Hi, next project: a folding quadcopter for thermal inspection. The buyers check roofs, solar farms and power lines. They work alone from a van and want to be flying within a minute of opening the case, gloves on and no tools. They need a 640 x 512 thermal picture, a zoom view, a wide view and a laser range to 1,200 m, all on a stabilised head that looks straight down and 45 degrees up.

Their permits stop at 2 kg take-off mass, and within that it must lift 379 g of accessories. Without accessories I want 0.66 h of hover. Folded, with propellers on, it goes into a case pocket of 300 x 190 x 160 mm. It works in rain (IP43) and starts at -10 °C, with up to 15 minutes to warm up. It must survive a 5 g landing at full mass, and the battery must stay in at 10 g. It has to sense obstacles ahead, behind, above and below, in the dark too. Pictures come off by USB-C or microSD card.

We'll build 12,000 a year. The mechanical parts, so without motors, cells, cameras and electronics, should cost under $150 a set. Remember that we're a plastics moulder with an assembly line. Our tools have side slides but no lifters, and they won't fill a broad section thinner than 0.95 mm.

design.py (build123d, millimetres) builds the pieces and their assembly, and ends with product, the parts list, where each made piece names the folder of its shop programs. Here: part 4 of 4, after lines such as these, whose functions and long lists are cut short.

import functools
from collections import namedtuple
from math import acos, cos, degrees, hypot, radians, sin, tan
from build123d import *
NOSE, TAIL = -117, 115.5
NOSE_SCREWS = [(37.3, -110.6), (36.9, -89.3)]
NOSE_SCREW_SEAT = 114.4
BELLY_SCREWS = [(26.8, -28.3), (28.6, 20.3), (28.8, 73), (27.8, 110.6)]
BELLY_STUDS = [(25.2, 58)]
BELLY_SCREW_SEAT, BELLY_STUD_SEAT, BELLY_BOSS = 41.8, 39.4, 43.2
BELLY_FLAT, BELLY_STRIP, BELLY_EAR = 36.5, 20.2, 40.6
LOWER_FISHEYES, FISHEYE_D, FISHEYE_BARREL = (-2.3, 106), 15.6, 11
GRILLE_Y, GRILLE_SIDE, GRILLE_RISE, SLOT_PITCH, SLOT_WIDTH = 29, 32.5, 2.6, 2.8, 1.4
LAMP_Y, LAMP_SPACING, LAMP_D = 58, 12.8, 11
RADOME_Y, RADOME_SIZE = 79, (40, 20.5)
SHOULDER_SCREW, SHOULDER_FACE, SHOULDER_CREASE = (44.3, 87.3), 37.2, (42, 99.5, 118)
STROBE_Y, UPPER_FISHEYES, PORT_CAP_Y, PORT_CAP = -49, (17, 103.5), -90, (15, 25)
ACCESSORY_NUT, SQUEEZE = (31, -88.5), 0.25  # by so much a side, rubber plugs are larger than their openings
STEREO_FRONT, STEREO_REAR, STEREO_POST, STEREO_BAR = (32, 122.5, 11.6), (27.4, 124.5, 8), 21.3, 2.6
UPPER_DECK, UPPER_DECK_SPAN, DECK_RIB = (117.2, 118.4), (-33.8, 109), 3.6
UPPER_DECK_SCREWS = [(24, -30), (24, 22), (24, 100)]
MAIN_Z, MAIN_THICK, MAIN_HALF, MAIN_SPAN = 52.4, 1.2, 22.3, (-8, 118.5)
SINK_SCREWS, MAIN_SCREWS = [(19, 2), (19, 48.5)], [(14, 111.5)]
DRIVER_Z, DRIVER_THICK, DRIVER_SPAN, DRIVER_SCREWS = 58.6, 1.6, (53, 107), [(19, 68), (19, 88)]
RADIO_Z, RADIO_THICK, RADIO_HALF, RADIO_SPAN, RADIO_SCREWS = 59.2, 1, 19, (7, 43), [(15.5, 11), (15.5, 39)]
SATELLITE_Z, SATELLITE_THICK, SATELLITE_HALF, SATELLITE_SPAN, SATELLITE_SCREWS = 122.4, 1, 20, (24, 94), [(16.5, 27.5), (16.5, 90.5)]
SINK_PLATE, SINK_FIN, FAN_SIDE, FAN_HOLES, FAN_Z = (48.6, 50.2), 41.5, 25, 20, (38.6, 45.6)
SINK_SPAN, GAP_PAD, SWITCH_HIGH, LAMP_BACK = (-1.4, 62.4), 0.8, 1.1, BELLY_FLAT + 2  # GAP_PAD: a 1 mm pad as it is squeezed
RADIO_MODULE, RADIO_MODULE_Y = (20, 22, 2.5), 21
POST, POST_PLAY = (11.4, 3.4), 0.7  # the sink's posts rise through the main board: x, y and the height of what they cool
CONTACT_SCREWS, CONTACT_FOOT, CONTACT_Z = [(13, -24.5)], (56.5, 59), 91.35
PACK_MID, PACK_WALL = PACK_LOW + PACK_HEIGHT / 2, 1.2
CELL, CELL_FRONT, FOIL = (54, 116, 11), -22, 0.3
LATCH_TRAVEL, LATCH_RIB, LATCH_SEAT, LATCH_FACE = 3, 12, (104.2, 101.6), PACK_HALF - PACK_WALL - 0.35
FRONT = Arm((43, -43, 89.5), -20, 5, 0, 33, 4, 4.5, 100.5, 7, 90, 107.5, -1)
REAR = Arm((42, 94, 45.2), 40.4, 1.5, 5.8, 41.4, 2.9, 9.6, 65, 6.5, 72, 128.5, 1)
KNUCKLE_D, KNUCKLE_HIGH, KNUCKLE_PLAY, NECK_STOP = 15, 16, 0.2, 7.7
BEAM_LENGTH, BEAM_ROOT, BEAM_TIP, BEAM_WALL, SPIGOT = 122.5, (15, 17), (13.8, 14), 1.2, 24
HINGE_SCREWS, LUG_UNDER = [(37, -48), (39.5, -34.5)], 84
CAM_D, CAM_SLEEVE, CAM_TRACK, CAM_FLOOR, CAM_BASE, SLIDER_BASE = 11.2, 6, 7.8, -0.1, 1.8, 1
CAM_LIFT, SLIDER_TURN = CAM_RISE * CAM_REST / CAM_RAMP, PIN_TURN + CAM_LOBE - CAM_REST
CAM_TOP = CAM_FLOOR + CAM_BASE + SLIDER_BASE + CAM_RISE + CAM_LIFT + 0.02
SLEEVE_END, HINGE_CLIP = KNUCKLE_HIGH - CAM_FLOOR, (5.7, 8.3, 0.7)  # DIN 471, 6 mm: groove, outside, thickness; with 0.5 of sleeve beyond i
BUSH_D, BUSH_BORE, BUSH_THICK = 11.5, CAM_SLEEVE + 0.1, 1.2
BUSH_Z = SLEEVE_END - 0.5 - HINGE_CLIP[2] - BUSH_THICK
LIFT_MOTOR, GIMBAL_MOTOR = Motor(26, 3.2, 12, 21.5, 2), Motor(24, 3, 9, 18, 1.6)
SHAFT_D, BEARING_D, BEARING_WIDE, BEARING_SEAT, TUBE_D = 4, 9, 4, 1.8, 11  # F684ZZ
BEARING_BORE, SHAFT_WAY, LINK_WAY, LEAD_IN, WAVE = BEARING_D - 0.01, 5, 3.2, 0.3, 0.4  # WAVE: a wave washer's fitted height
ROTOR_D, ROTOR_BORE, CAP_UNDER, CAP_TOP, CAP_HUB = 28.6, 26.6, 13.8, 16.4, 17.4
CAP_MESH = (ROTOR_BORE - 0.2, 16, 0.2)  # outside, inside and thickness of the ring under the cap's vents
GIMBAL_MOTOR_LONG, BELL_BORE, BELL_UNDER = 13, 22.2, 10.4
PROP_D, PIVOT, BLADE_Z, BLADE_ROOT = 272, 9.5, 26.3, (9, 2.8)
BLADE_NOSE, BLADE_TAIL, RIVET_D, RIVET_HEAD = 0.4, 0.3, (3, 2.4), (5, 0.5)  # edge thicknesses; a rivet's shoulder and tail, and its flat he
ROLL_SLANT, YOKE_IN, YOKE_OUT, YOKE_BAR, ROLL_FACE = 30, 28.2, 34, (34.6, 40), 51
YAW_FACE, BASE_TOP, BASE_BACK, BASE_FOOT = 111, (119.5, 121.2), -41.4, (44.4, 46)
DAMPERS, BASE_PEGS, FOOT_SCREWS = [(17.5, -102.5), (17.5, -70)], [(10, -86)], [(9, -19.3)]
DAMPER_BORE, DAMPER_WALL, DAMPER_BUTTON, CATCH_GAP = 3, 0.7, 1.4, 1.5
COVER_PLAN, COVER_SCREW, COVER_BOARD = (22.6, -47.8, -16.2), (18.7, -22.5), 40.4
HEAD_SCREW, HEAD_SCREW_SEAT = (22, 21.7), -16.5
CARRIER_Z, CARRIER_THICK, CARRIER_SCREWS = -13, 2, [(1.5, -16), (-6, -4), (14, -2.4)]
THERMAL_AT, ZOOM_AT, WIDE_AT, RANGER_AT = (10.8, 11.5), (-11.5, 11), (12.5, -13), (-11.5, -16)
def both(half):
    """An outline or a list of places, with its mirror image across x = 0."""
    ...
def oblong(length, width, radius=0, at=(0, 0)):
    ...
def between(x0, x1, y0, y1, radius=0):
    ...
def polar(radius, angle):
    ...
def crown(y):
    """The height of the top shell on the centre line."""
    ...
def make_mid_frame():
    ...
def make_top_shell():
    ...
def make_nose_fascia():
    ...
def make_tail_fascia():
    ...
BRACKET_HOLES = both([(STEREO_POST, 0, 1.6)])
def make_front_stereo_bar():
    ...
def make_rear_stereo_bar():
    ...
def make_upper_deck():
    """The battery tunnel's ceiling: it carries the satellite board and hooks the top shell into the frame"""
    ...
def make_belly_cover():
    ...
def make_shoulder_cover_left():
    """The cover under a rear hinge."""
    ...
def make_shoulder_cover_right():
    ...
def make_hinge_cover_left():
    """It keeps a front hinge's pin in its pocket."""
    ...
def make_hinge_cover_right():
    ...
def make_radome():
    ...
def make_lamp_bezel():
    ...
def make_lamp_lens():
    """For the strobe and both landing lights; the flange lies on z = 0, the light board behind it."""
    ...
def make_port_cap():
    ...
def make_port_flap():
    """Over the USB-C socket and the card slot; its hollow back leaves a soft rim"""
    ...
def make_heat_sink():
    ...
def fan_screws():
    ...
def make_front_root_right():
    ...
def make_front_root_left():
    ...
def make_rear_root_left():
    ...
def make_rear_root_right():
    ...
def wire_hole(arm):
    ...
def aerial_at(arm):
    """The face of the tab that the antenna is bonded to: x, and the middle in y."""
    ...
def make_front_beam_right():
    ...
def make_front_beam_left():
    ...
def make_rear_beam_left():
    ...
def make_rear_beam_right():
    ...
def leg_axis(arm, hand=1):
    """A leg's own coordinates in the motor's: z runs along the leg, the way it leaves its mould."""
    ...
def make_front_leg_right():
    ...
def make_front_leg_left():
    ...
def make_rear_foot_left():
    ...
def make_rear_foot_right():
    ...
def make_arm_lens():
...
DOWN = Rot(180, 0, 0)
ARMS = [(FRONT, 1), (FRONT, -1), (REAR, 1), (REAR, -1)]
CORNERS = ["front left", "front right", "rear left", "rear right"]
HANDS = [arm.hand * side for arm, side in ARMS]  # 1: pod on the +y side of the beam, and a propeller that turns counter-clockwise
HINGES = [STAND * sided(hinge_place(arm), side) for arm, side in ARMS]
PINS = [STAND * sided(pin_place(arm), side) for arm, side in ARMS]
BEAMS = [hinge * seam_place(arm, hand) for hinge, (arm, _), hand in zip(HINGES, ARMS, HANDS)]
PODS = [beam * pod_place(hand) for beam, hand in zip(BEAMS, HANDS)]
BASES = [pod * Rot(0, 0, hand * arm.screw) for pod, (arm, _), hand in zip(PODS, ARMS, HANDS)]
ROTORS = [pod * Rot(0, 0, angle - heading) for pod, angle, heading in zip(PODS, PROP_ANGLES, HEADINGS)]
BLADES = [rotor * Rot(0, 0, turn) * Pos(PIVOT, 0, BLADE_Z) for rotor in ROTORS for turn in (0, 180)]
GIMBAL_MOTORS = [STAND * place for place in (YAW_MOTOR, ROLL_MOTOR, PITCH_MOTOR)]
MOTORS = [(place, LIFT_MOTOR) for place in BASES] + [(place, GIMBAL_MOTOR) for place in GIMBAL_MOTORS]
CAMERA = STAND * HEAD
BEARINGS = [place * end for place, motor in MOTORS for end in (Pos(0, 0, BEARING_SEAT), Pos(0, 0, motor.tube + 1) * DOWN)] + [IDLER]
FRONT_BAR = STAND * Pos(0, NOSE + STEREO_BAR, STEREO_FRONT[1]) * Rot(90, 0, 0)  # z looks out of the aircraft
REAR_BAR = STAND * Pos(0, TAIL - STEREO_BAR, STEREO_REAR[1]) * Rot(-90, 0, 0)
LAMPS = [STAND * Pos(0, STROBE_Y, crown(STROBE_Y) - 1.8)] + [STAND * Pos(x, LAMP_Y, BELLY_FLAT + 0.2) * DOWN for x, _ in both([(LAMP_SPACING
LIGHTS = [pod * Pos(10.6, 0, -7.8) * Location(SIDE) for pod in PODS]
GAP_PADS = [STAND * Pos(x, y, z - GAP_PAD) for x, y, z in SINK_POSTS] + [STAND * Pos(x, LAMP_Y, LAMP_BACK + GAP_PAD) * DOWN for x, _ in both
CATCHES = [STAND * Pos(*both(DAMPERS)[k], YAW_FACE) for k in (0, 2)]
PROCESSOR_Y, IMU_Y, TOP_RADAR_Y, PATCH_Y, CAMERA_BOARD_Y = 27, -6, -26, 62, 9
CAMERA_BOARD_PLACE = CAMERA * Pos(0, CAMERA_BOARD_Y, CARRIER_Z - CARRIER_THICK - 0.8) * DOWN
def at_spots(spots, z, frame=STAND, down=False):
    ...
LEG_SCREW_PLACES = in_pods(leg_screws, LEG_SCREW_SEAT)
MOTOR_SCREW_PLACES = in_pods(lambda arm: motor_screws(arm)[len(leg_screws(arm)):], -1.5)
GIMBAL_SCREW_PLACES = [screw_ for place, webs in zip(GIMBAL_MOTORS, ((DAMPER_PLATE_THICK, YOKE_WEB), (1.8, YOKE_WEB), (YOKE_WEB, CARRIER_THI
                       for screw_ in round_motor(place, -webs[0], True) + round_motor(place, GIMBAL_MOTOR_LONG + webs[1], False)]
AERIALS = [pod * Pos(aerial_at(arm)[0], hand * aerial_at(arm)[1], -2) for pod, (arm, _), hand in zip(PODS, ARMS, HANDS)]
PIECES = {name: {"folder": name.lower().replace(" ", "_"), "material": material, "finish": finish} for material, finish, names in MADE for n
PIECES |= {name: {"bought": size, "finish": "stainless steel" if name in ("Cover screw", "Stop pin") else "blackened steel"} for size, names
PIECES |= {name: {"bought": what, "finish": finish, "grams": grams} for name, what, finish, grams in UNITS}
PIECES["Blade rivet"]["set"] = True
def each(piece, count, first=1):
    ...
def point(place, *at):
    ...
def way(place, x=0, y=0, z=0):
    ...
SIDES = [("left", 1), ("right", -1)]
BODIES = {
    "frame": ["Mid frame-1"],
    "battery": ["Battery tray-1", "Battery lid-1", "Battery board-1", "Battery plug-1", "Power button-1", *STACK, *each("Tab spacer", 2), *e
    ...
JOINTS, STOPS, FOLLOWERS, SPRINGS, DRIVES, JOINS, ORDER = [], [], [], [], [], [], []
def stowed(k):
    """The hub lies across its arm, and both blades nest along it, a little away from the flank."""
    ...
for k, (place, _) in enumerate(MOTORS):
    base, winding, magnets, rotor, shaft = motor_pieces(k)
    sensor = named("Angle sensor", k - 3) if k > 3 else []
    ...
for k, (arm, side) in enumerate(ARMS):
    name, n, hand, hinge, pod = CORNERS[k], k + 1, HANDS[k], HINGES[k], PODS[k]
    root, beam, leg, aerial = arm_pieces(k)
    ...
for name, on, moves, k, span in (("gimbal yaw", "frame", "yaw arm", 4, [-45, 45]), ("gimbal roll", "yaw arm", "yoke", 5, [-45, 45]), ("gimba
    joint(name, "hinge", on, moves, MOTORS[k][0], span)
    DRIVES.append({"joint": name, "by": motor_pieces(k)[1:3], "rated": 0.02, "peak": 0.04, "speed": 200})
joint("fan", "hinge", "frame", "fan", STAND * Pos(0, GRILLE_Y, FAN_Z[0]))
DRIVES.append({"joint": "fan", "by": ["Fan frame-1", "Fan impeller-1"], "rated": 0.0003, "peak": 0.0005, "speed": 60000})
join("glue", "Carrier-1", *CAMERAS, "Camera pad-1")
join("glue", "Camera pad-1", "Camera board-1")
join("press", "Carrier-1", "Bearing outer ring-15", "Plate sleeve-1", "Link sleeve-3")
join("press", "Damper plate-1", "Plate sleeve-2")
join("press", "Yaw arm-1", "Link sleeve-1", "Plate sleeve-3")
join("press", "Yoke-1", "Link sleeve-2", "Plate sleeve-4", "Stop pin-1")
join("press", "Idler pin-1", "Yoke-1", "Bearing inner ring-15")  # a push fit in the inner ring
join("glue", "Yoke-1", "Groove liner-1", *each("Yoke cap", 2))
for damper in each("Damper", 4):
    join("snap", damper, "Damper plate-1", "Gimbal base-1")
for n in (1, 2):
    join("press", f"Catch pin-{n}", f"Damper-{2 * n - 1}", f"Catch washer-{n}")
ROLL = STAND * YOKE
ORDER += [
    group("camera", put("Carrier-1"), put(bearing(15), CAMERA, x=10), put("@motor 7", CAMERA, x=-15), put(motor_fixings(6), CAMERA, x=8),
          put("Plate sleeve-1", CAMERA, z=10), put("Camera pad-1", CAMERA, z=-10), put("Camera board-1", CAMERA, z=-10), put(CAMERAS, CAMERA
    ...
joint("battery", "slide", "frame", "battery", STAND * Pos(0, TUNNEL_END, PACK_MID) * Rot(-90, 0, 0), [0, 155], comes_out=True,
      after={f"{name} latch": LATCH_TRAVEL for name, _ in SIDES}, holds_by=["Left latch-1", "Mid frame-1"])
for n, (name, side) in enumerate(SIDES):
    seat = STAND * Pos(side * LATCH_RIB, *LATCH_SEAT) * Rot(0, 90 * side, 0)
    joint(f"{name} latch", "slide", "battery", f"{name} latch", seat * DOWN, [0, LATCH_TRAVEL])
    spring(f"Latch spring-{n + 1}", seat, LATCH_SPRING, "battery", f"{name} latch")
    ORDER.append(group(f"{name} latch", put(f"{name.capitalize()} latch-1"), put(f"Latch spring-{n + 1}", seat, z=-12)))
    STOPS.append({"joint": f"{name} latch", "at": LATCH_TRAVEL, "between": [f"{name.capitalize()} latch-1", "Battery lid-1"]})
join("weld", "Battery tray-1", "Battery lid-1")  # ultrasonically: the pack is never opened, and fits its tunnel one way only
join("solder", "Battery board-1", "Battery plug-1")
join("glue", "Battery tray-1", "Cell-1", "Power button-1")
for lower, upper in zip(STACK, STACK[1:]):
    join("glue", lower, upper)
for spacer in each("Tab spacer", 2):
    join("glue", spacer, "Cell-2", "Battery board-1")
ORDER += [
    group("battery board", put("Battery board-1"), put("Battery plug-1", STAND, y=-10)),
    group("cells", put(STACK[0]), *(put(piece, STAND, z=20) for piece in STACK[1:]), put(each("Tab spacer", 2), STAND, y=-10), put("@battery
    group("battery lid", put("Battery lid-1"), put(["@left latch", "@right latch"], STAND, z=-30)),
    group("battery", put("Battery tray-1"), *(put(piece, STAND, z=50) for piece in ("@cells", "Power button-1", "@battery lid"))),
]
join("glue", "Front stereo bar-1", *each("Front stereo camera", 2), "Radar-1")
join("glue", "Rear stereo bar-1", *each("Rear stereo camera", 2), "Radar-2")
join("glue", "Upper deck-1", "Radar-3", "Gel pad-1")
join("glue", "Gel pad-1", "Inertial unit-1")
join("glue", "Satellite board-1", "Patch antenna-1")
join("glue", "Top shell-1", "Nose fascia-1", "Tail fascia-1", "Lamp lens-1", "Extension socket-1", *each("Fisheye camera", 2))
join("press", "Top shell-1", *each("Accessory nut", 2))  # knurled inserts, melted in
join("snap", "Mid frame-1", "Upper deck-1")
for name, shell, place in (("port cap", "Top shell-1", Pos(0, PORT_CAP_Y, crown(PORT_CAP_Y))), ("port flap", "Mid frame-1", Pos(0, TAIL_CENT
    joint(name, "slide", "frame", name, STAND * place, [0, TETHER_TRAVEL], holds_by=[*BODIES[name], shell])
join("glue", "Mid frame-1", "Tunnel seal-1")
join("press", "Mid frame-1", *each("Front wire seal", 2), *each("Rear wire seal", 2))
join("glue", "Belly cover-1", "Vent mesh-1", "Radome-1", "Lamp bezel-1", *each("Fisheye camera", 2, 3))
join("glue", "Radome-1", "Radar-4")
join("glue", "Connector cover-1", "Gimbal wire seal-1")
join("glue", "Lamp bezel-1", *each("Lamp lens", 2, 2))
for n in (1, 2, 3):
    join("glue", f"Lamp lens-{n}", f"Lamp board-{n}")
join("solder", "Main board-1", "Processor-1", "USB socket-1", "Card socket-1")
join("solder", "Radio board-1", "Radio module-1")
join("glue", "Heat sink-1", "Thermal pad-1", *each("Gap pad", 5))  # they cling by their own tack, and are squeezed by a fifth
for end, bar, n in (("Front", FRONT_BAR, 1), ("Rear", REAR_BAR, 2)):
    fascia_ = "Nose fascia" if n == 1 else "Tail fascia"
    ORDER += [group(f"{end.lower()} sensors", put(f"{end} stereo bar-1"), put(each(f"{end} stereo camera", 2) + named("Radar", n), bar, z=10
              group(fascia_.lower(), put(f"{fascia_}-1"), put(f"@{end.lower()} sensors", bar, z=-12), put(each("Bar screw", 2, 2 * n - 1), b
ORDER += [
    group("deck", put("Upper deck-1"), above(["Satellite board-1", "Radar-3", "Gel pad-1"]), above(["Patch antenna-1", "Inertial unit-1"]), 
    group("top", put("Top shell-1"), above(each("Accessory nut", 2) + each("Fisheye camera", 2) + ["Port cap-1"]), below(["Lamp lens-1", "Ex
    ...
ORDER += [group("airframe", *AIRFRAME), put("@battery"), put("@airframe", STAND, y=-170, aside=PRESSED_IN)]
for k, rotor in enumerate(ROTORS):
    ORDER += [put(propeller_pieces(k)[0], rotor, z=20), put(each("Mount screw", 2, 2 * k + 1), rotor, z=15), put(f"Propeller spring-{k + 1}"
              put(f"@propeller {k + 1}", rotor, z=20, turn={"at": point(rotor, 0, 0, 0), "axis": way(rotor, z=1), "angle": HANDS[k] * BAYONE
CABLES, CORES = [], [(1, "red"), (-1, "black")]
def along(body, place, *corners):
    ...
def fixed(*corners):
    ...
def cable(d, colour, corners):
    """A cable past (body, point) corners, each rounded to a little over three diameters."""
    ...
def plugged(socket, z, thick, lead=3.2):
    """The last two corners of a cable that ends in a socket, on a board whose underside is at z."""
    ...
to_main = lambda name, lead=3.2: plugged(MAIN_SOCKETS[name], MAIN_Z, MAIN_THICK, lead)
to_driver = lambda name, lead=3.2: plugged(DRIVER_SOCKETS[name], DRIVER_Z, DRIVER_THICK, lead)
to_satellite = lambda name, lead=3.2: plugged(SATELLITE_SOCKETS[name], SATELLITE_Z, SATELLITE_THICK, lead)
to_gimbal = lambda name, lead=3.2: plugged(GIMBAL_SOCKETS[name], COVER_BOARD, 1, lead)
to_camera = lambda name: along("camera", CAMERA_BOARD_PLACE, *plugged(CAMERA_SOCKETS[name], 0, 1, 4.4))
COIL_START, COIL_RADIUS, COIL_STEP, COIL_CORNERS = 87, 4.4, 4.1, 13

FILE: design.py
for k, (arm, side) in enumerate(ARMS):
    body, hand, name = f"{CORNERS[k]} arm", HANDS[k], CORNERS[k]
    in_arm = lambda place, *corners: along(body, place, *((x, hand * y, z) for x, y, z in corners))
    inboard = lambda *corners: fixed(*((side * x, y, z) for x, y, z in corners))

    def through_hinge(out, up, lane):
        """Through the coil, out of the root's window, round the knuckle and in at the flank; out and up set a wire's place in the bundle, lane in the coil."""
        turns = [(COIL_START + 1.8 * lane - COIL_STEP * n, *polar(COIL_RADIUS * min(1, 0.5 + n / 2, (COIL_CORNERS - n) / 2), 90 * n)) for n in range(COIL_CORNERS)]
        coiled = in_arm(BEAMS[k], *turns, (SPIGOT + 6, out, up))
        z = KNUCKLE_HIGH / 2 + up
        turns = [(10.2 - out, 0.6 + out), (9.6 + out, 9.2 + out)] if arm is FRONT else [(13, 6.4 + out), (6.5, 8.6 + out)]
        flank = [(38.5, -51.2 - out, 97.2 + up), (31.4 + 0.7 * out, -45.2, 97.3 + up)] if arm is FRONT else [(34.4, 102.6 + out, 53.2 + up)]
        return coiled + in_arm(HINGES[k], *((*turn, z) for turn in turns)) + inboard(*flank)

    def down_the_front(out, up, lane, z=62.2):
        return inboard((31.4 + 0.7 * out, -35.9 + 0.8 * out, 97.3 + up), (lane, -35.9 + 0.8 * out, 97.3 + up), (lane, -35.6, z), (lane, -17, z))

    x, y = wire_hole(arm)
    for m, colour in enumerate(("black", "red", "yellow")):
        (dx, dy), up, lane = polar(0.8, 120 * m), 1.4 * (m - 1), 23.2 - 1.6 * m
        route = in_arm(PODS[k], (x + dx, y + dy, 3.7), (x + dx, y + dy, -6 - dx), (-20, -9.2 + dy, -6 - dx)) + through_hinge(0, up, m)
        px, py = PHASE_PADS[arm is REAR][2 - m]
        if arm is FRONT:
            route += down_the_front(0, up, lane) + inboard((lane - 11.3, 0, 62.2), (lane - 11.3, 43, 62.2), (px, py - 2.6, 61), (px, py, 60.85))
        else:
            route += inboard((30, 102.6, 53.2 + up), (px + 3.4, py, 57.8), (px, py, 57.95))
        cable(1.3, colour, route)
    light = in_arm(PODS[k], (3, -LIGHT_PADS, -8.1), (-5.4, -LIGHT_PADS, -8.4), (-7.8, -6.6, -8.4), (-20, -6, -6)) + through_hinge(1.3, 0.7, 3)
    ax, ay = aerial_at(arm)
    coax = in_arm(PODS[k], (ax, ay, -6.6), *([] if arm is FRONT else [(-3, ay, -6.6), (-6.4, -6.6, -6.6)]), (-20, -6, -4.6)) + through_hinge(1.3, -0.7, 4)
    ux, uy = AERIAL_SOCKETS[arm is REAR]
    if arm is FRONT:
        light += down_the_front(1.3, 0.7, 18.5) + inboard((7, 0, 62.6), (5.2, 48, 62.6))
        coax += down_the_front(1.3, -0.7, 17.2, 59.6) + inboard((23.5, -6, 58.4))
    else:
        light += inboard((30.5, 103.6, 54.4), (24.9, 92, 54.6))
        coax += inboard((31, 103.6, 52.2), (24.4, 90, 52.6), (24.4, 69, 55), (29.6, 62, 56), (29.4, 53, 56), (23.5, 43.6, 57.4))
    for pad, colour in CORES:
        beside = [(on, at + Vector(0, 0, 0.25 * pad)) for on, at in light + fixed(*to_driver(f"{name} light"))]
        cable(0.5, colour, along(body, PODS[k], (10.6, pad * LIGHT_PADS, -7.8), (7.5, pad * LIGHT_PADS, -7.8)) + beside)
    cable(0.8, "grey", coax + inboard((23.5, uy, RADIO_Z - 1.5), (ux, uy, RADIO_Z - 1.5)))

# Between the boards, and to the belly
for side, colour in CORES:
    x, y = SUPPLY_PAD
    cable(2.6, colour, fixed((side * 2.2, -22, 57.8), (side * 2.2, -17, 57.8), (side * 2.2, -2, 62.2), (side * 2.2, y - 8, 62.2), (side * x, y, 61.5)))
cable(1, "grey", fixed((-5.2, -22, 57.7), (-5.2, -16.5, 57.7), *to_main("battery data", 4.5)))
LINKS = [(1.4, to_driver("main board", 5)[::-1] + [(2, 72, 55.4)] + to_main("supply", 5)),
         (0.8, plugged(RADIO_SOCKET, RADIO_Z, RADIO_THICK)[::-1] + [(-3, 53, 57.4), (-3, 66, 55.4), (-13, 80, 55.1)] + to_main("radio")),
         (1, to_gimbal("main board", 4)[::-1] + [(-21, -33.5, 49.6), (-21, -14, 48), (0.8, -14, 48)] + to_main("gimbal", 2.6)),
         (0.8, to_satellite("main board")[::-1] + [(13, 10, 121), (18, -14, 121.6), (18, -35.2, 121.6), (18, -35.2, 50.9), (13.4, -24, 50.9)] + to_main("top"))]
for d, corners in LINKS:
    for side, colour in ((1, "red"), (0, "grey"), (-1, "black")):
        cable(d, colour, fixed(*((x + side * d, y + side * d * (0 < n < len(corners) - 1), z) for n, (x, y, z) in enumerate(corners))))
# The belly's leads lie in loops of 50 mm or more, so that they are plugged and unplugged with the cover hanging open
for name, y, side in zip(("front fisheye", "rear fisheye"), LOWER_FISHEYES, (1, -1)):
    loop = [(side * FISHEYE_BARREL / 2, y, 42.6), (side * 21, y, 42.6), (side * 21, y - 10, 43.5), (MAIN_SOCKETS[name].x, y - 10, 45)]
    cable(0.8, "orange", fixed(*loop, *to_main(name, 5)))
cable(0.9, "black", fixed((0, RADOME_Y - 4, BELLY_FLAT + 2.2), (0, RADOME_Y - 4, 42), (-22, RADOME_Y - 4, 42), (-22, RADOME_Y + 4, 44.9), *to_main("radar")))
cable(0.9, "red", fixed((6, GRILLE_Y + FAN_SIDE / 2, 44.9), (6, 47, 44.9), (17.5, 55, 44.9), *to_main("fan")))
for name, side in SIDES:
    for pad, colour in CORES:
        x, y = side * LAMP_SPACING / 2 + pad * LAMP_PADS[0], LAMP_Y - LAMP_PADS[1]
        loop = [(u + 0.3 * pad, v + 0.3 * pad, z) for u, v, z in ((side * 20, y, 41), (side * 20, 86, 41), (side * 9, 86, 43.4), *to_main(f"{name} lamp"))]
        cable(0.5, colour, fixed((x, y, LAMP_BACK), (x, y, 41 + 0.3 * pad * side), *loop))

# Under the top shell. Its sensors' leads run to the far end of the board, 60 mm or more, so that they are plugged with the deck held open.
for name, side in SIDES:
    cable(0.8, "orange", fixed(*((side * x, y, z) for x, y, z in ((31.5, NOSE + 1.4, 119), (31.5, NOSE + 1.4, 115.6), (31.5, -80, 115.6), (30.6, -62, 127.6), (16, -45, 130.8))),
                               *to_satellite(f"front {name} eye", 5)))
    cable(0.8, "orange", fixed(*((side * x, y, z) for x, y, z in ((25, TAIL - 1.4, 128), (25, TAIL - 1.4, 130.8), (19.5, 106, 130.8), (19.5, 56, 130.8))),
                               *to_satellite(f"rear {name} eye", 5)))
cable(0.8, "black", fixed((8.5, NOSE + STEREO_BAR, 128.3), (8.5, -70, 128.3), (10.5, -40, 130.8), (10.5, 26, 130.8), *to_satellite("front radar")))
cable(0.8, "black", fixed((8.5, TAIL - STEREO_BAR, 130.6), (8.5, 98, 130.6), (13.4, 88, 130.6), (13.4, 50, 130.8), *to_satellite("rear radar")))
cable(0.8, "black", fixed((-14.6, TOP_RADAR_Y, UPPER_DECK[1] + 2), (-14.6, TOP_RADAR_Y, 132.2), (-9, 12, 132.2), *to_satellite("top radar", 4.6)))
cable(0.9, "black", fixed((0, PORT_CAP_Y + 7, crown(PORT_CAP_Y) - 6), (0, -76, 131.4), (-10.5, -62, 130.8), (-10.5, 26, 130.8), *to_satellite("extension")))
for pad, colour in CORES:
    x, y = pad * LAMP_PADS[0], STROBE_Y + LAMP_PADS[1]
    beside = [(u + 0.3 * pad, v, z) for u, v, z in ((-17, -30, 132.2), (-17, 70, 132.2), *to_satellite("strobe", 4.6))]
    cable(0.5, colour, fixed((x, y, crown(STROBE_Y) - 3.6), (x, y, 132.2), *beside))
cable(0.8, "orange", fixed((7, IMU_Y, UPPER_DECK[1] + 11), (7, IMU_Y, 132.2), *to_satellite("inertial unit", 4.6)))
for name, y, side, z in zip(("front fisheye", "rear fisheye"), UPPER_FISHEYES, (1, -1), (133.4, 130.8)):
    cable(0.8, "orange", fixed((side * FISHEYE_BARREL / 2, y, z), (side * 14.5, y, z), (side * 14.5, PATCH_Y + side * 12, 131.5), *to_satellite(name, 6)))

# Gimbal: up the base's back, over the damper plate and on through the hollow shafts, where the cables only twist. Each is five or six cores of
# 0.38 (AWG 32), which fill the yaw shaft to 40%. They are threaded with their crimped contacts, 1.4 across, and these then click into the plugs' housings.
LEAD, HARNESS_D = lead_hole(GIMBAL_MOTOR)[0], 1.1
for m, name in enumerate(("yaw", "roll", "pitch", "camera")):
    x, (dx, dy) = GIMBAL_SOCKETS[name].x, polar(0.64, 120 * m)
    lane = (17 + 1.2 * (m % 2)) * (1 if x > 0 else -1)
    route = fixed(*to_gimbal(name, 3.4)[::-1], (x, -44.4, 50), (lane, -42.8, 62), (lane, -43.8, 116), (lane / 3, -62, 116))
    into = lambda body, place, spot, z: along(body, place, (*spot, -z), (*spot, GIMBAL_MOTOR.flange + 1.35))
    if name == "yaw":
        cable(HARNESS_D, "black", route + into("frame", GIMBAL_MOTORS[0], LEAD, 5))
        continue
    route += along("frame", GIMBAL_MOTORS[0], (dx, dy, -5)) + along("yaw arm", GIMBAL_MOTORS[0], (dx, dy, GIMBAL_MOTOR_LONG + 4.4))
    route += along("yaw arm", STAND, *((9 + 1.2 * m, y, z) for y, z in ((-76, 93.6), (-68, 96), (-59, 99))))
    if name == "roll":
        cable(HARNESS_D, "black", route + into("yaw arm", GIMBAL_MOTORS[1], LEAD, 5.6))
        continue
    route += along("yaw arm", GIMBAL_MOTORS[1], (-10, 6, -5.4), (dx, dy, -5.4)) + along("yoke", GIMBAL_MOTORS[1], (dx, dy, GIMBAL_MOTOR_LONG + 4.4))
    y = 1.4 - 1.2 * m
    route += along("yoke", ROLL, (-10.5, y, 34), (-16, y, 37.25), (-24.5, y, 37.25), (-30.7, y, 31), (-30.9, y, 11), (-32.4, y, 5))
    if name == "pitch":
        cable(HARNESS_D, "black", route + into("yoke", GIMBAL_MOTORS[2], LEAD, 4.2))
        continue
    x, y = CARRIER_WAY[0] - 1.2, CARRIER_WAY[1]
    route += along("yoke", GIMBAL_MOTORS[2], (0, 0, -4.2)) + along("camera", CAMERA, (-9.6, 0, 0), (x, y, -8), (x, y, -22.2))
    cable(HARNESS_D, "grey", route + to_camera("gimbal"))
for m, (name, start) in enumerate((("thermal", (9, 2, -6)), ("zoom", (-4, 2, -5)), ("wide", (9.5, -6, -7)), ("ranger", (-2, -14, -7)))):
    x, y = (CARRIER_WAY[0] + 1.2, CARRIER_WAY[1]) if m == 0 else (CARRIER_WAY[0] + 0.6 * (m - 2), CARRIER_WAY[1] + (1.2 if m == 1 else -1.2))
    cable(0.7, "orange", along("camera", CAMERA, start, (x, y, start[2]), (x, y, -22.2)) + to_camera(name))

# In the battery: cell tabs, both heaters, the thermistors of an outer and an inner cell, and the button with its lamps
in_pack = lambda *corners: along("battery", STAND, *corners)
BOARD_FACE = PACK_BOARD_Y + PACK_BOARD[2]
for x, z in CELL_TABS:
    cable(0.3, "silver", in_pack((x, CELL_FRONT, z), (x, BOARD_FACE, z)))
for middle, z in zip(HEATER_PADS + SENSOR_PADS, [z - FOIL / 2 for z in CELL_FLOORS[1::2]] + [z + CELL[2] / 2 for z in CELL_FLOORS[::2]]):
    for pad, colour in CORES:
        x, y = middle + pad * PACK_PITCH / 2, CELL_FRONT - 2
        cable(0.5, colour, in_pack((x, CELL_FRONT, z), (x, y, z), (x, y, PACK_ROW), (x, BOARD_FACE, PACK_ROW)))
for n, colour in enumerate(("red", "black", "grey", "yellow")):
    x, z = 6.4 + 0.6 * n, PACK_MID + 2 - 1.3 * n
    pad = BUTTON_PADS + (n - 1.5) * PACK_PITCH
    cable(0.5, colour, in_pack((4.5, 119, z), (x, 119, z), (x, 119, PACK_ROW), (x - 1.4, 106, PACK_ROW), (x - 1.4, 80, PACK_ROW), (pad, -16, PACK_ROW), (pad, BOARD_FACE, PACK_ROW)))

if __name__ == "__main__":
    def copies(piece, places):
        return [place * piece for place in places]

    radar = block(oblong(38, 14, 1), 0, 2)
    tapping = lambda d, long, places: copies(screw("tapping", d, long), places)
    assembly = Compound(children=[
        STAND * make_mid_frame(),  # Mid frame-1
        STAND * make_top_shell(),  # Top shell-1
        STAND * make_nose_fascia(),  # Nose fascia-1
        STAND * make_tail_fascia(),  # Tail fascia-1
        STAND * make_upper_deck(),  # Upper deck-1
        STAND * make_belly_cover(),  # Belly cover-1
        STAND * make_shoulder_cover_left(),  # Left shoulder cover-1
        STAND * make_shoulder_cover_right(),  # Right shoulder cover-1
        STAND * make_hinge_cover_left(),  # Left hinge cover-1
        STAND * make_hinge_cover_right(),  # Right hinge cover-1
        STAND * Pos(0, RADOME_Y, BELLY_FLAT - 0.4) * make_radome(),  # Radome-1
        STAND * Pos(0, LAMP_Y, BELLY_FLAT + 0.2) * make_lamp_bezel(),  # Lamp bezel-1
        *copies(make_lamp_lens(), LAMPS),  # Lamp lens
        STAND * Pos(0, PORT_CAP_Y, crown(PORT_CAP_Y) + 0.05) * make_port_cap(),  # Port cap-1
        STAND * make_port_flap(),  # Port flap-1
        STAND * make_gimbal_wire_seal(),  # Gimbal wire seal-1
        STAND * make_vent_mesh(),  # Vent mesh-1
        STAND * make_tunnel_seal(),  # Tunnel seal-1
        *copies(wire_seal(FRONT), [STAND * Pos(side * SEAL_X[0], 0, 0) for side in (1, -1)]),  # Front wire seal
        *copies(wire_seal(REAR), [STAND * Pos(side * SEAL_X[1], 0, 0) for side in (1, -1)]),  # Rear wire seal
        FRONT_BAR * Pos(0, 0, -1) * make_front_stereo_bar(),  # Front stereo bar-1
        REAR_BAR * Pos(0, 0, -1) * make_rear_stereo_bar(),  # Rear stereo bar-1
        *copies(stereo_camera(STEREO_FRONT), at_spots(both([(STEREO_FRONT[0], 0)]), 0, FRONT_BAR)),  # Front stereo camera
        *copies(stereo_camera(STEREO_REAR), at_spots(both([(STEREO_REAR[0], 0)]), 0, REAR_BAR)),  # Rear stereo camera
        *copies(radar, [FRONT_BAR, REAR_BAR, STAND * Pos(0, TOP_RADAR_Y, UPPER_DECK[1]), STAND * Pos(0, RADOME_Y, BELLY_FLAT + 0.2)]),  # Radar
        *copies(make_fisheye(), [STAND * Pos(0, y, crown(y) - 0.3) for y in UPPER_FISHEYES] + at_spots([(0, y) for y in LOWER_FISHEYES], BELLY_FLAT - 0.3, down=True)),  # Fisheye camera
        STAND * Pos(0, PORT_CAP_Y, crown(PORT_CAP_Y) - 4.4) * make_extension_socket(),  # Extension socket-1
        *copies(tube(4, 3, -4, 0), at_spots(both([ACCESSORY_NUT]), 132.6)),  # Accessory nut
        STAND * Pos(0, 0, MAIN_Z) * make_main_board(),  # Main board-1
        STAND * make_usb_socket(),  # USB socket-1
        STAND * make_card_socket(),  # Card socket-1
        STAND * Pos(0, PROCESSOR_Y, MAIN_Z) * block(oblong(17, 17), -1.4, 0),  # Processor-1
        STAND * Pos(0, PROCESSOR_Y, SINK_PLATE[1]) * block(oblong(17, 17), 0, 1),  # Thermal pad-1
        *copies(block(oblong(*POST, 0.6), 0, 1), GAP_PADS),  # Gap pad
        STAND * make_heat_sink(),  # Heat sink-1
        STAND * make_fan_frame(),  # Fan frame-1
        STAND * Pos(0, GRILLE_Y, FAN_Z[0]) * make_fan_impeller(),  # Fan impeller-1
        STAND * Pos(0, 0, DRIVER_Z) * make_motor_controller(),  # Motor controller-1
        STAND * Pos(0, 0, RADIO_Z) * make_radio_board(),  # Radio board-1
        STAND * Pos(0, RADIO_MODULE_Y, RADIO_Z) * block(oblong(*RADIO_MODULE[:2], 0.5), -RADIO_MODULE[2], 0),  # Radio module-1
        STAND * Pos(0, 0, SATELLITE_Z) * make_satellite_board(),  # Satellite board-1
        STAND * Pos(0, PATCH_Y, SATELLITE_Z + SATELLITE_THICK) * block(oblong(25, 25, 2), 0, 4),  # Patch antenna-1
        STAND * Pos(0, IMU_Y, UPPER_DECK[1]) * block(oblong(18, 18, 1), 0, 3),  # Gel pad-1
        STAND * Pos(0, IMU_Y, UPPER_DECK[1] + 3) * block(oblong(17, 17, 1.5), 0, 8),  # Inertial unit-1
        STAND * make_contact_block(),  # Contact block-1
        *copies(make_light_board(), LIGHTS),  # Light board
        *copies(make_lamp_board(), [lamp * Pos(0, 0, -1.8) for lamp in LAMPS]),  # Lamp board
        *tapping(1.7, 6, at_spots(both(NOSE_SCREWS), NOSE_SCREW_SEAT, down=True)),  # Nose screw
        *tapping(1.7, 5, at_spots(both(HINGE_SCREWS), LUG_UNDER - 1, down=True)),  # Hinge screw
        *tapping(1.7, 5, at_spots(both([SHOULDER_SCREW]), SHOULDER_FACE + 1.6, down=True)),  # Shoulder screw
        *tapping(1.4, 4, at_spots(BRACKET_HOLES, -1, FRONT_BAR, True) + at_spots(BRACKET_HOLES, -1, REAR_BAR, True)),  # Bar screw
        *tapping(2, 6, at_spots(both(BELLY_SCREWS), BELLY_SCREW_SEAT, down=True)),  # Belly screw
        *tapping(2, 8, at_spots(both(BELLY_STUDS), BELLY_STUD_SEAT, down=True)),  # Waist screw
        *tapping(2, 6, at_spots(both(UPPER_DECK_SCREWS), UPPER_DECK[1] + 1, down=True)),  # Deck screw
        *tapping(2, 5, at_spots(both(SATELLITE_SCREWS), SATELLITE_Z + SATELLITE_THICK)),  # Satellite screw
        *tapping(2, 5, at_spots(both(RADIO_SCREWS), RADIO_Z, down=True)),  # Radio screw
        *tapping(2, 6, at_spots(both(DRIVER_SCREWS), DRIVER_Z, down=True)),  # Controller screw
        *tapping(2, 6, at_spots(both(MAIN_SCREWS), MAIN_Z, down=True)),  # Main board screw
        *tapping(2, 10, at_spots(both(SINK_SCREWS), SINK_PLATE[0], down=True)),  # Sink screw
        *copies(screw("pan", 2, 10), at_spots(fan_screws(), FAN_Z[0], down=True)),  # Fan screw
        *tapping(2, 8, at_spots(both(CONTACT_SCREWS), CONTACT_FOOT[0], down=True)),  # Contact screw

        HINGES[0] * make_front_root_left(),  # Front left root-1
        HINGES[1] * make_front_root_right(),  # Front right root-1
        HINGES[2] * make_rear_root_left(),  # Rear left root-1
        HINGES[3] * make_rear_root_right(),  # Rear right root-1
        BEAMS[0] * make_front_beam_left(),  # Front left beam-1
        BEAMS[1] * make_front_beam_right(),  # Front right beam-1
        BEAMS[2] * make_rear_beam_left(),  # Rear left beam-1
        BEAMS[3] * make_rear_beam_right(),  # Rear right beam-1
        *copies(make_beam_seal(), BEAMS),  # Beam seal
        PODS[0] * leg_axis(FRONT, -1) * make_front_leg_left(),  # Front left leg-1
        PODS[1] * leg_axis(FRONT) * make_front_leg_right(),  # Front right leg-1
        PODS[2] * make_rear_foot_left(),  # Rear left leg-1
        PODS[3] * make_rear_foot_right(),  # Rear right leg-1
        *copies(make_arm_lens(), PODS),  # Arm lens
        *copies(block(between(0, 0.6, -2.5, 2.5), -50, 0), AERIALS[:2]),  # Long antenna
        *copies(block(between(0, 0.6, -2.5, 2.5), -24, 0), AERIALS[2:]),  # Short antenna
        *copies(make_hinge_pin(), PINS),  # Hinge pin
        *copies(make_turning_cam(), [pin * Pos(0, 0, CAM_FLOOR) for pin in PINS]),  # Turning cam
        *copies(make_sliding_cam(), [hinge * Rot(0, 0, hand * SLIDER_TURN) * Pos(0, 0, CAM_TOP) * DOWN for hinge, hand in zip(HINGES, HANDS)]),  # Sliding cam
        *copies(make_hinge_spring(), [hinge * Pos(0, 0, CAM_TOP) for hinge in HINGES]),  # Hinge spring
        *copies(make_hinge_bush(), [hinge * Pos(0, 0, BUSH_Z) for hinge in HINGES]),  # Hinge bush
        *copies(circlip(*HINGE_CLIP), [hinge * Pos(0, 0, BUSH_Z + BUSH_THICK) for hinge in HINGES]),  # Hinge clip
        *copies(screw("cap", 2, 16), [place for _, place in LEG_SCREW_PLACES]),  # Leg screw
        *copies(screw("cap", 2, 4), [place for _, place in MOTOR_SCREW_PLACES]),  # Motor screw

        *copies(make_motor_base(), BASES),  # Motor base
        *copies(stator(LIFT_MOTOR, 23.4, 1), BASES),  # Motor stator
        *copies(magnet_ring(ROTOR_D, ROTOR_BORE, 23.9, (3.6, 15), (4.4, 12.4)), ROTORS),  # Rotor ring
        *copies(sleeve(lead_hole(LIFT_MOTOR)[1], 0, LIFT_MOTOR.flange), [base * Pos(lead_hole(LIFT_MOTOR)[0]) for base in BASES]),  # Lead sleeve
        *copies(make_rotor_cap(), ROTORS),  # Rotor cap
        *copies(tube(*CAP_MESH[:2], CAP_UNDER - CAP_MESH[2], CAP_UNDER), ROTORS),  # Cap mesh
        *copies(make_motor_shaft(), ROTORS),  # Motor shaft
        *copies(make_bearing_outer(), BEARINGS),  # Bearing outer ring
        *copies(tube(5.6, SHAFT_D, 0, BEARING_WIDE), BEARINGS),  # Bearing inner ring
        *copies(tube(5.8, SHAFT_D + 0.1, -WAVE, 0), [place * Pos(0, 0, BEARING_SEAT) for place, _ in MOTORS]),  # Preload washer
        *copies(clip(CLIP_D, 7, 0.6), [place * Pos(0, 0, CLIP_GROOVE[1] - 0.6) for place, _ in MOTORS]),  # Shaft clip
        *copies(make_mount_cw(), ROTORS[::3]),  # CW mount
        *copies(make_mount_ccw(), ROTORS[1:3]),  # CCW mount
        *copies(screw("pan", 2, 4), [place for rotor in ROTORS for place in at_spots(MOUNT_SCREWS, CAP_TOP + 1.5, rotor)]),  # Mount screw
        *copies(make_propeller_spring(), [rotor * Pos(0, 0, CAP_HUB) for rotor in ROTORS]),  # Propeller spring
        *copies(make_hub_cw(), ROTORS[::3]),  # CW hub
        *copies(make_hub_ccw(), ROTORS[1:3]),  # CCW hub
        *copies(make_hub_plate(), ROTORS),  # Hub plate
        *copies(make_blade_cw(), BLADES[:2] + BLADES[6:]),  # CW blade
        *copies(make_blade_ccw(), BLADES[2:6]),  # CCW blade
        *copies(tube(6, RIVET_D[0] + 0.1, 0, WAVE), [blade * Pos(0, 0, BLADE_ROOT[1] / 2) for blade in BLADES]),  # Blade washer
        *copies(make_rivet(), [blade * Pos(0, 0, -BLADE_Z) for blade in BLADES]),  # Blade rivet

        STAND * make_gimbal_base(),  # Gimbal base-1
        STAND * make_connector_cover(),  # Connector cover-1
        STAND * Pos(0, 0, COVER_BOARD) * make_gimbal_board(),  # Gimbal board-1
        STAND * make_damper_plate(),  # Damper plate-1
        *copies(make_damper(), at_spots(both(DAMPERS), YAW_FACE)),  # Damper
        *copies(make_catch_pin(), CATCHES),  # Catch pin
        *copies(tube(6.4, 1.6, -0.3, 0), [catch * Pos(0, 0, -DAMPER_BUTTON - CATCH_GAP) for catch in CATCHES]),  # Catch washer
        STAND * make_yaw_arm(),  # Yaw arm-1
        STAND * YOKE * make_yoke(),  # Yoke-1
        STAND * YOKE * make_groove_liner(),  # Groove liner-1
        *copies(make_yoke_cap(), [CAMERA * Pos(side * YOKE_OUT, 0, 0) * Rot(0, 90 * side, 0) for side in (1, -1)]),  # Yoke cap
        CAMERA * Pos(YOKE_IN + IDLER_SEAT, 0, 0) * Rot(0, 90, 0) * make_idler_pin(),  # Idler pin-1
        STAND * STOP_PIN * make_stop_pin(),  # Stop pin-1
        *copies(make_gimbal_motor_base(), GIMBAL_MOTORS),  # Gimbal motor base
        *copies(stator(GIMBAL_MOTOR, 19.2, 0.6), GIMBAL_MOTORS),  # Gimbal stator
        *copies(make_angle_sensor(), GIMBAL_MOTORS),  # Angle sensor
        *copies(magnet_ring(BELL_BORE - 0.05, 21.2, 19.6, (3.6, BELL_UNDER), (3.8, 9.2)), GIMBAL_MOTORS),  # Gimbal magnet ring
        *copies(sleeve(lead_hole(GIMBAL_MOTOR)[1], -2, GIMBAL_MOTOR.flange), [motor * Pos(LEAD) for motor in GIMBAL_MOTORS]),  # Gimbal lead sleeve
        *copies(sleeve(LINK_WAY, 0, 2), [motor * Pos(0, 0, GIMBAL_MOTOR_LONG + 0.1) for motor in GIMBAL_MOTORS]),  # Link sleeve
        *copies(sleeve(SHAFT_WAY, 0, CARRIER_THICK), [CAMERA * Pos(*CARRIER_WAY, CARRIER_Z - CARRIER_THICK), *(motor * Pos(0, 0, -CARRIER_THICK) for motor in GIMBAL_MOTORS)]),  # Plate sleeve
        *copies(make_gimbal_bell(), GIMBAL_MOTORS),  # Gimbal bell
        *copies(make_gimbal_shaft(), GIMBAL_MOTORS),  # Gimbal shaft
        *copies(screw("pan", 1.6, 4), GIMBAL_SCREW_PLACES),  # Gimbal screw
        CAMERA * make_head_front(),  # Head front-1
        CAMERA * make_head_rear(),  # Head rear-1
        CAMERA * make_carrier(),  # Carrier-1
        CAMERA * lens_module("thermal", THERMAL_AT, 19, 12, 16.4, 27.6),  # Thermal camera-1
        CAMERA * lens_module("wide", WIDE_AT, 14, 18, 12.2, 25.3),  # Wide camera-1
        CAMERA * window_module("zoom", ZOOM_AT, ZOOM_WINDOW, ZOOM_BODY),  # Zoom camera-1
        CAMERA * window_module("ranger", RANGER_AT, RANGER_WINDOW, RANGER_BODY),  # Rangefinder-1
        CAMERA * Pos(3, CAMERA_BOARD_Y, CARRIER_Z - CARRIER_THICK) * block(oblong(26, 16), -0.8, 0),  # Camera pad-1
        CAMERA_BOARD_PLACE * make_camera_board(),  # Camera board-1
        *copies(screw("pan", 1.6, 6), at_spots(CARRIER_SCREWS, CARRIER_Z, CAMERA)),  # Carrier screw

        *copies(screw("cap", 2, 20), at_spots(head_screws(), HEAD_SCREW_SEAT, CAMERA, True)),  # Head screw
        *tapping(2, 6, at_spots(both(FOOT_SCREWS), BASE_FOOT[0], down=True)),  # Foot screw
        *copies(screw("pan", 1.6, 8), at_spots(both([COVER_SCREW]), BELLY_FLAT + 1.5, down=True)),  # Cover screw

        STAND * make_battery_tray(),  # Battery tray-1
        STAND * make_battery_lid(),  # Battery lid-1
        *copies(block(between(-CELL[0] / 2, CELL[0] / 2, CELL_FRONT, CELL_FRONT + CELL[1], 2), 0, CELL[2]), [STAND * Pos(0, 0, z) for z in CELL_FLOORS]),  # Cell
        *copies(block(between(-26, 26, CELL_FRONT, CELL_FRONT + CELL[1] - 2, 2), -FOIL, 0), [STAND * Pos(0, 0, z) for z in CELL_FLOORS[1::2]]),  # Heater foil
        *copies(block(oblong(TAB_SPACER[1], CELL_FRONT - BOARD_FACE), -TAB_SPACER[2] / 2, TAB_SPACER[2] / 2), at_spots(both([(TAB_SPACER[0], (CELL_FRONT + BOARD_FACE) / 2)]), PACK_MID - 2)),  # Tab spacer
        STAND * Pos(0, PACK_BOARD_Y, PACK_MID) * Rot(-90, 0, 0) * make_battery_board(),  # Battery board-1
        STAND * make_battery_plug(),  # Battery plug-1
        STAND * make_power_button(),  # Power button-1
        STAND * make_latch_left(),  # Left latch-1
        STAND * make_latch_right(),  # Right latch-1
        *copies(make_latch_spring(), [STAND * Pos(side * LATCH_RIB, *LATCH_SEAT) * Rot(0, 90 * side, 0) for side in (1, -1)]),  # Latch spring
    ])

    parked = {name: angle for k in range(4) for name, angle in stowed(k).items()}
    spun = lambda turns: {f"{name} rotor": parked[f"{name} rotor"] + 360 * turns * hand for name, hand in zip(CORNERS, HANDS)} | {"fan": 540 * turns}
    looking = lambda yaw, roll, pitch: {"gimbal yaw": yaw, "gimbal roll": roll, "gimbal pitch": pitch}
    folded = lambda kind: {f"{name} fold": arm.swing for name, (arm, _) in zip(CORNERS, ARMS) if arm is kind}
    product = {
        "name": "Folding thermal inspection quadcopter", "yearly": 12000, "pieces": PIECES, "bodies": BODIES, "joins": JOINS, "joints": JOINTS,
        "stops": STOPS, "followers": FOLLOWERS, "springs": SPRINGS, "drives": DRIVES, "cables": CABLES, "order": ORDER, "balances": True,
        "tools": [{"on": "Top shell-1", "at": point(STAND, 0, ACCESSORY_NUT[1], crown(PORT_CAP_Y)), "payload_kg": 0.379}],
        "show": [{"move": spun(2) | looking(0, 0, 90), "seconds": 1.2, "steady": True},
                 {"move": spun(4) | looking(35, 20, 30), "seconds": 1.2, "steady": True},
                 {"move": spun(6) | looking(-35, -20, 0), "seconds": 1.2, "steady": True},
                 {"move": spun(7) | looking(0, 0, 0), "seconds": 0.7, "steady": True},
                 {"move": {name: angle for name, angle in parked.items() if "blade" in name}, "seconds": 0.5},
                 {"move": folded(REAR), "seconds": 0.8}, {"move": folded(FRONT), "seconds": 0.8}],
        "spec": {"grams": 1620, "volts": 14.88, "watts": 180, "ip": 43, "run_hours": 0.66, "size": [None, None, 147], "hot": dict.fromkeys(each("Heater foil", 2), 40),
                 # Full thrust on a front and a rear rotor, a 5 g landing on a leg and a foot, and 10 g on the battery's latches
                 "loads": [*({"on": f"Motor base-{k + 1}", "newtons": 8.5, "way": way(PODS[k], z=1), "at": point(PODS[k], 0, 0, 3)} for k in (0, 2)),
                           *({"on": f"{end} left leg-1", "newtons": 25, "way": [0, 0, 1]} for end in ("Front", "Rear")), {"joint": "battery", "newtons": 52}]},
    }
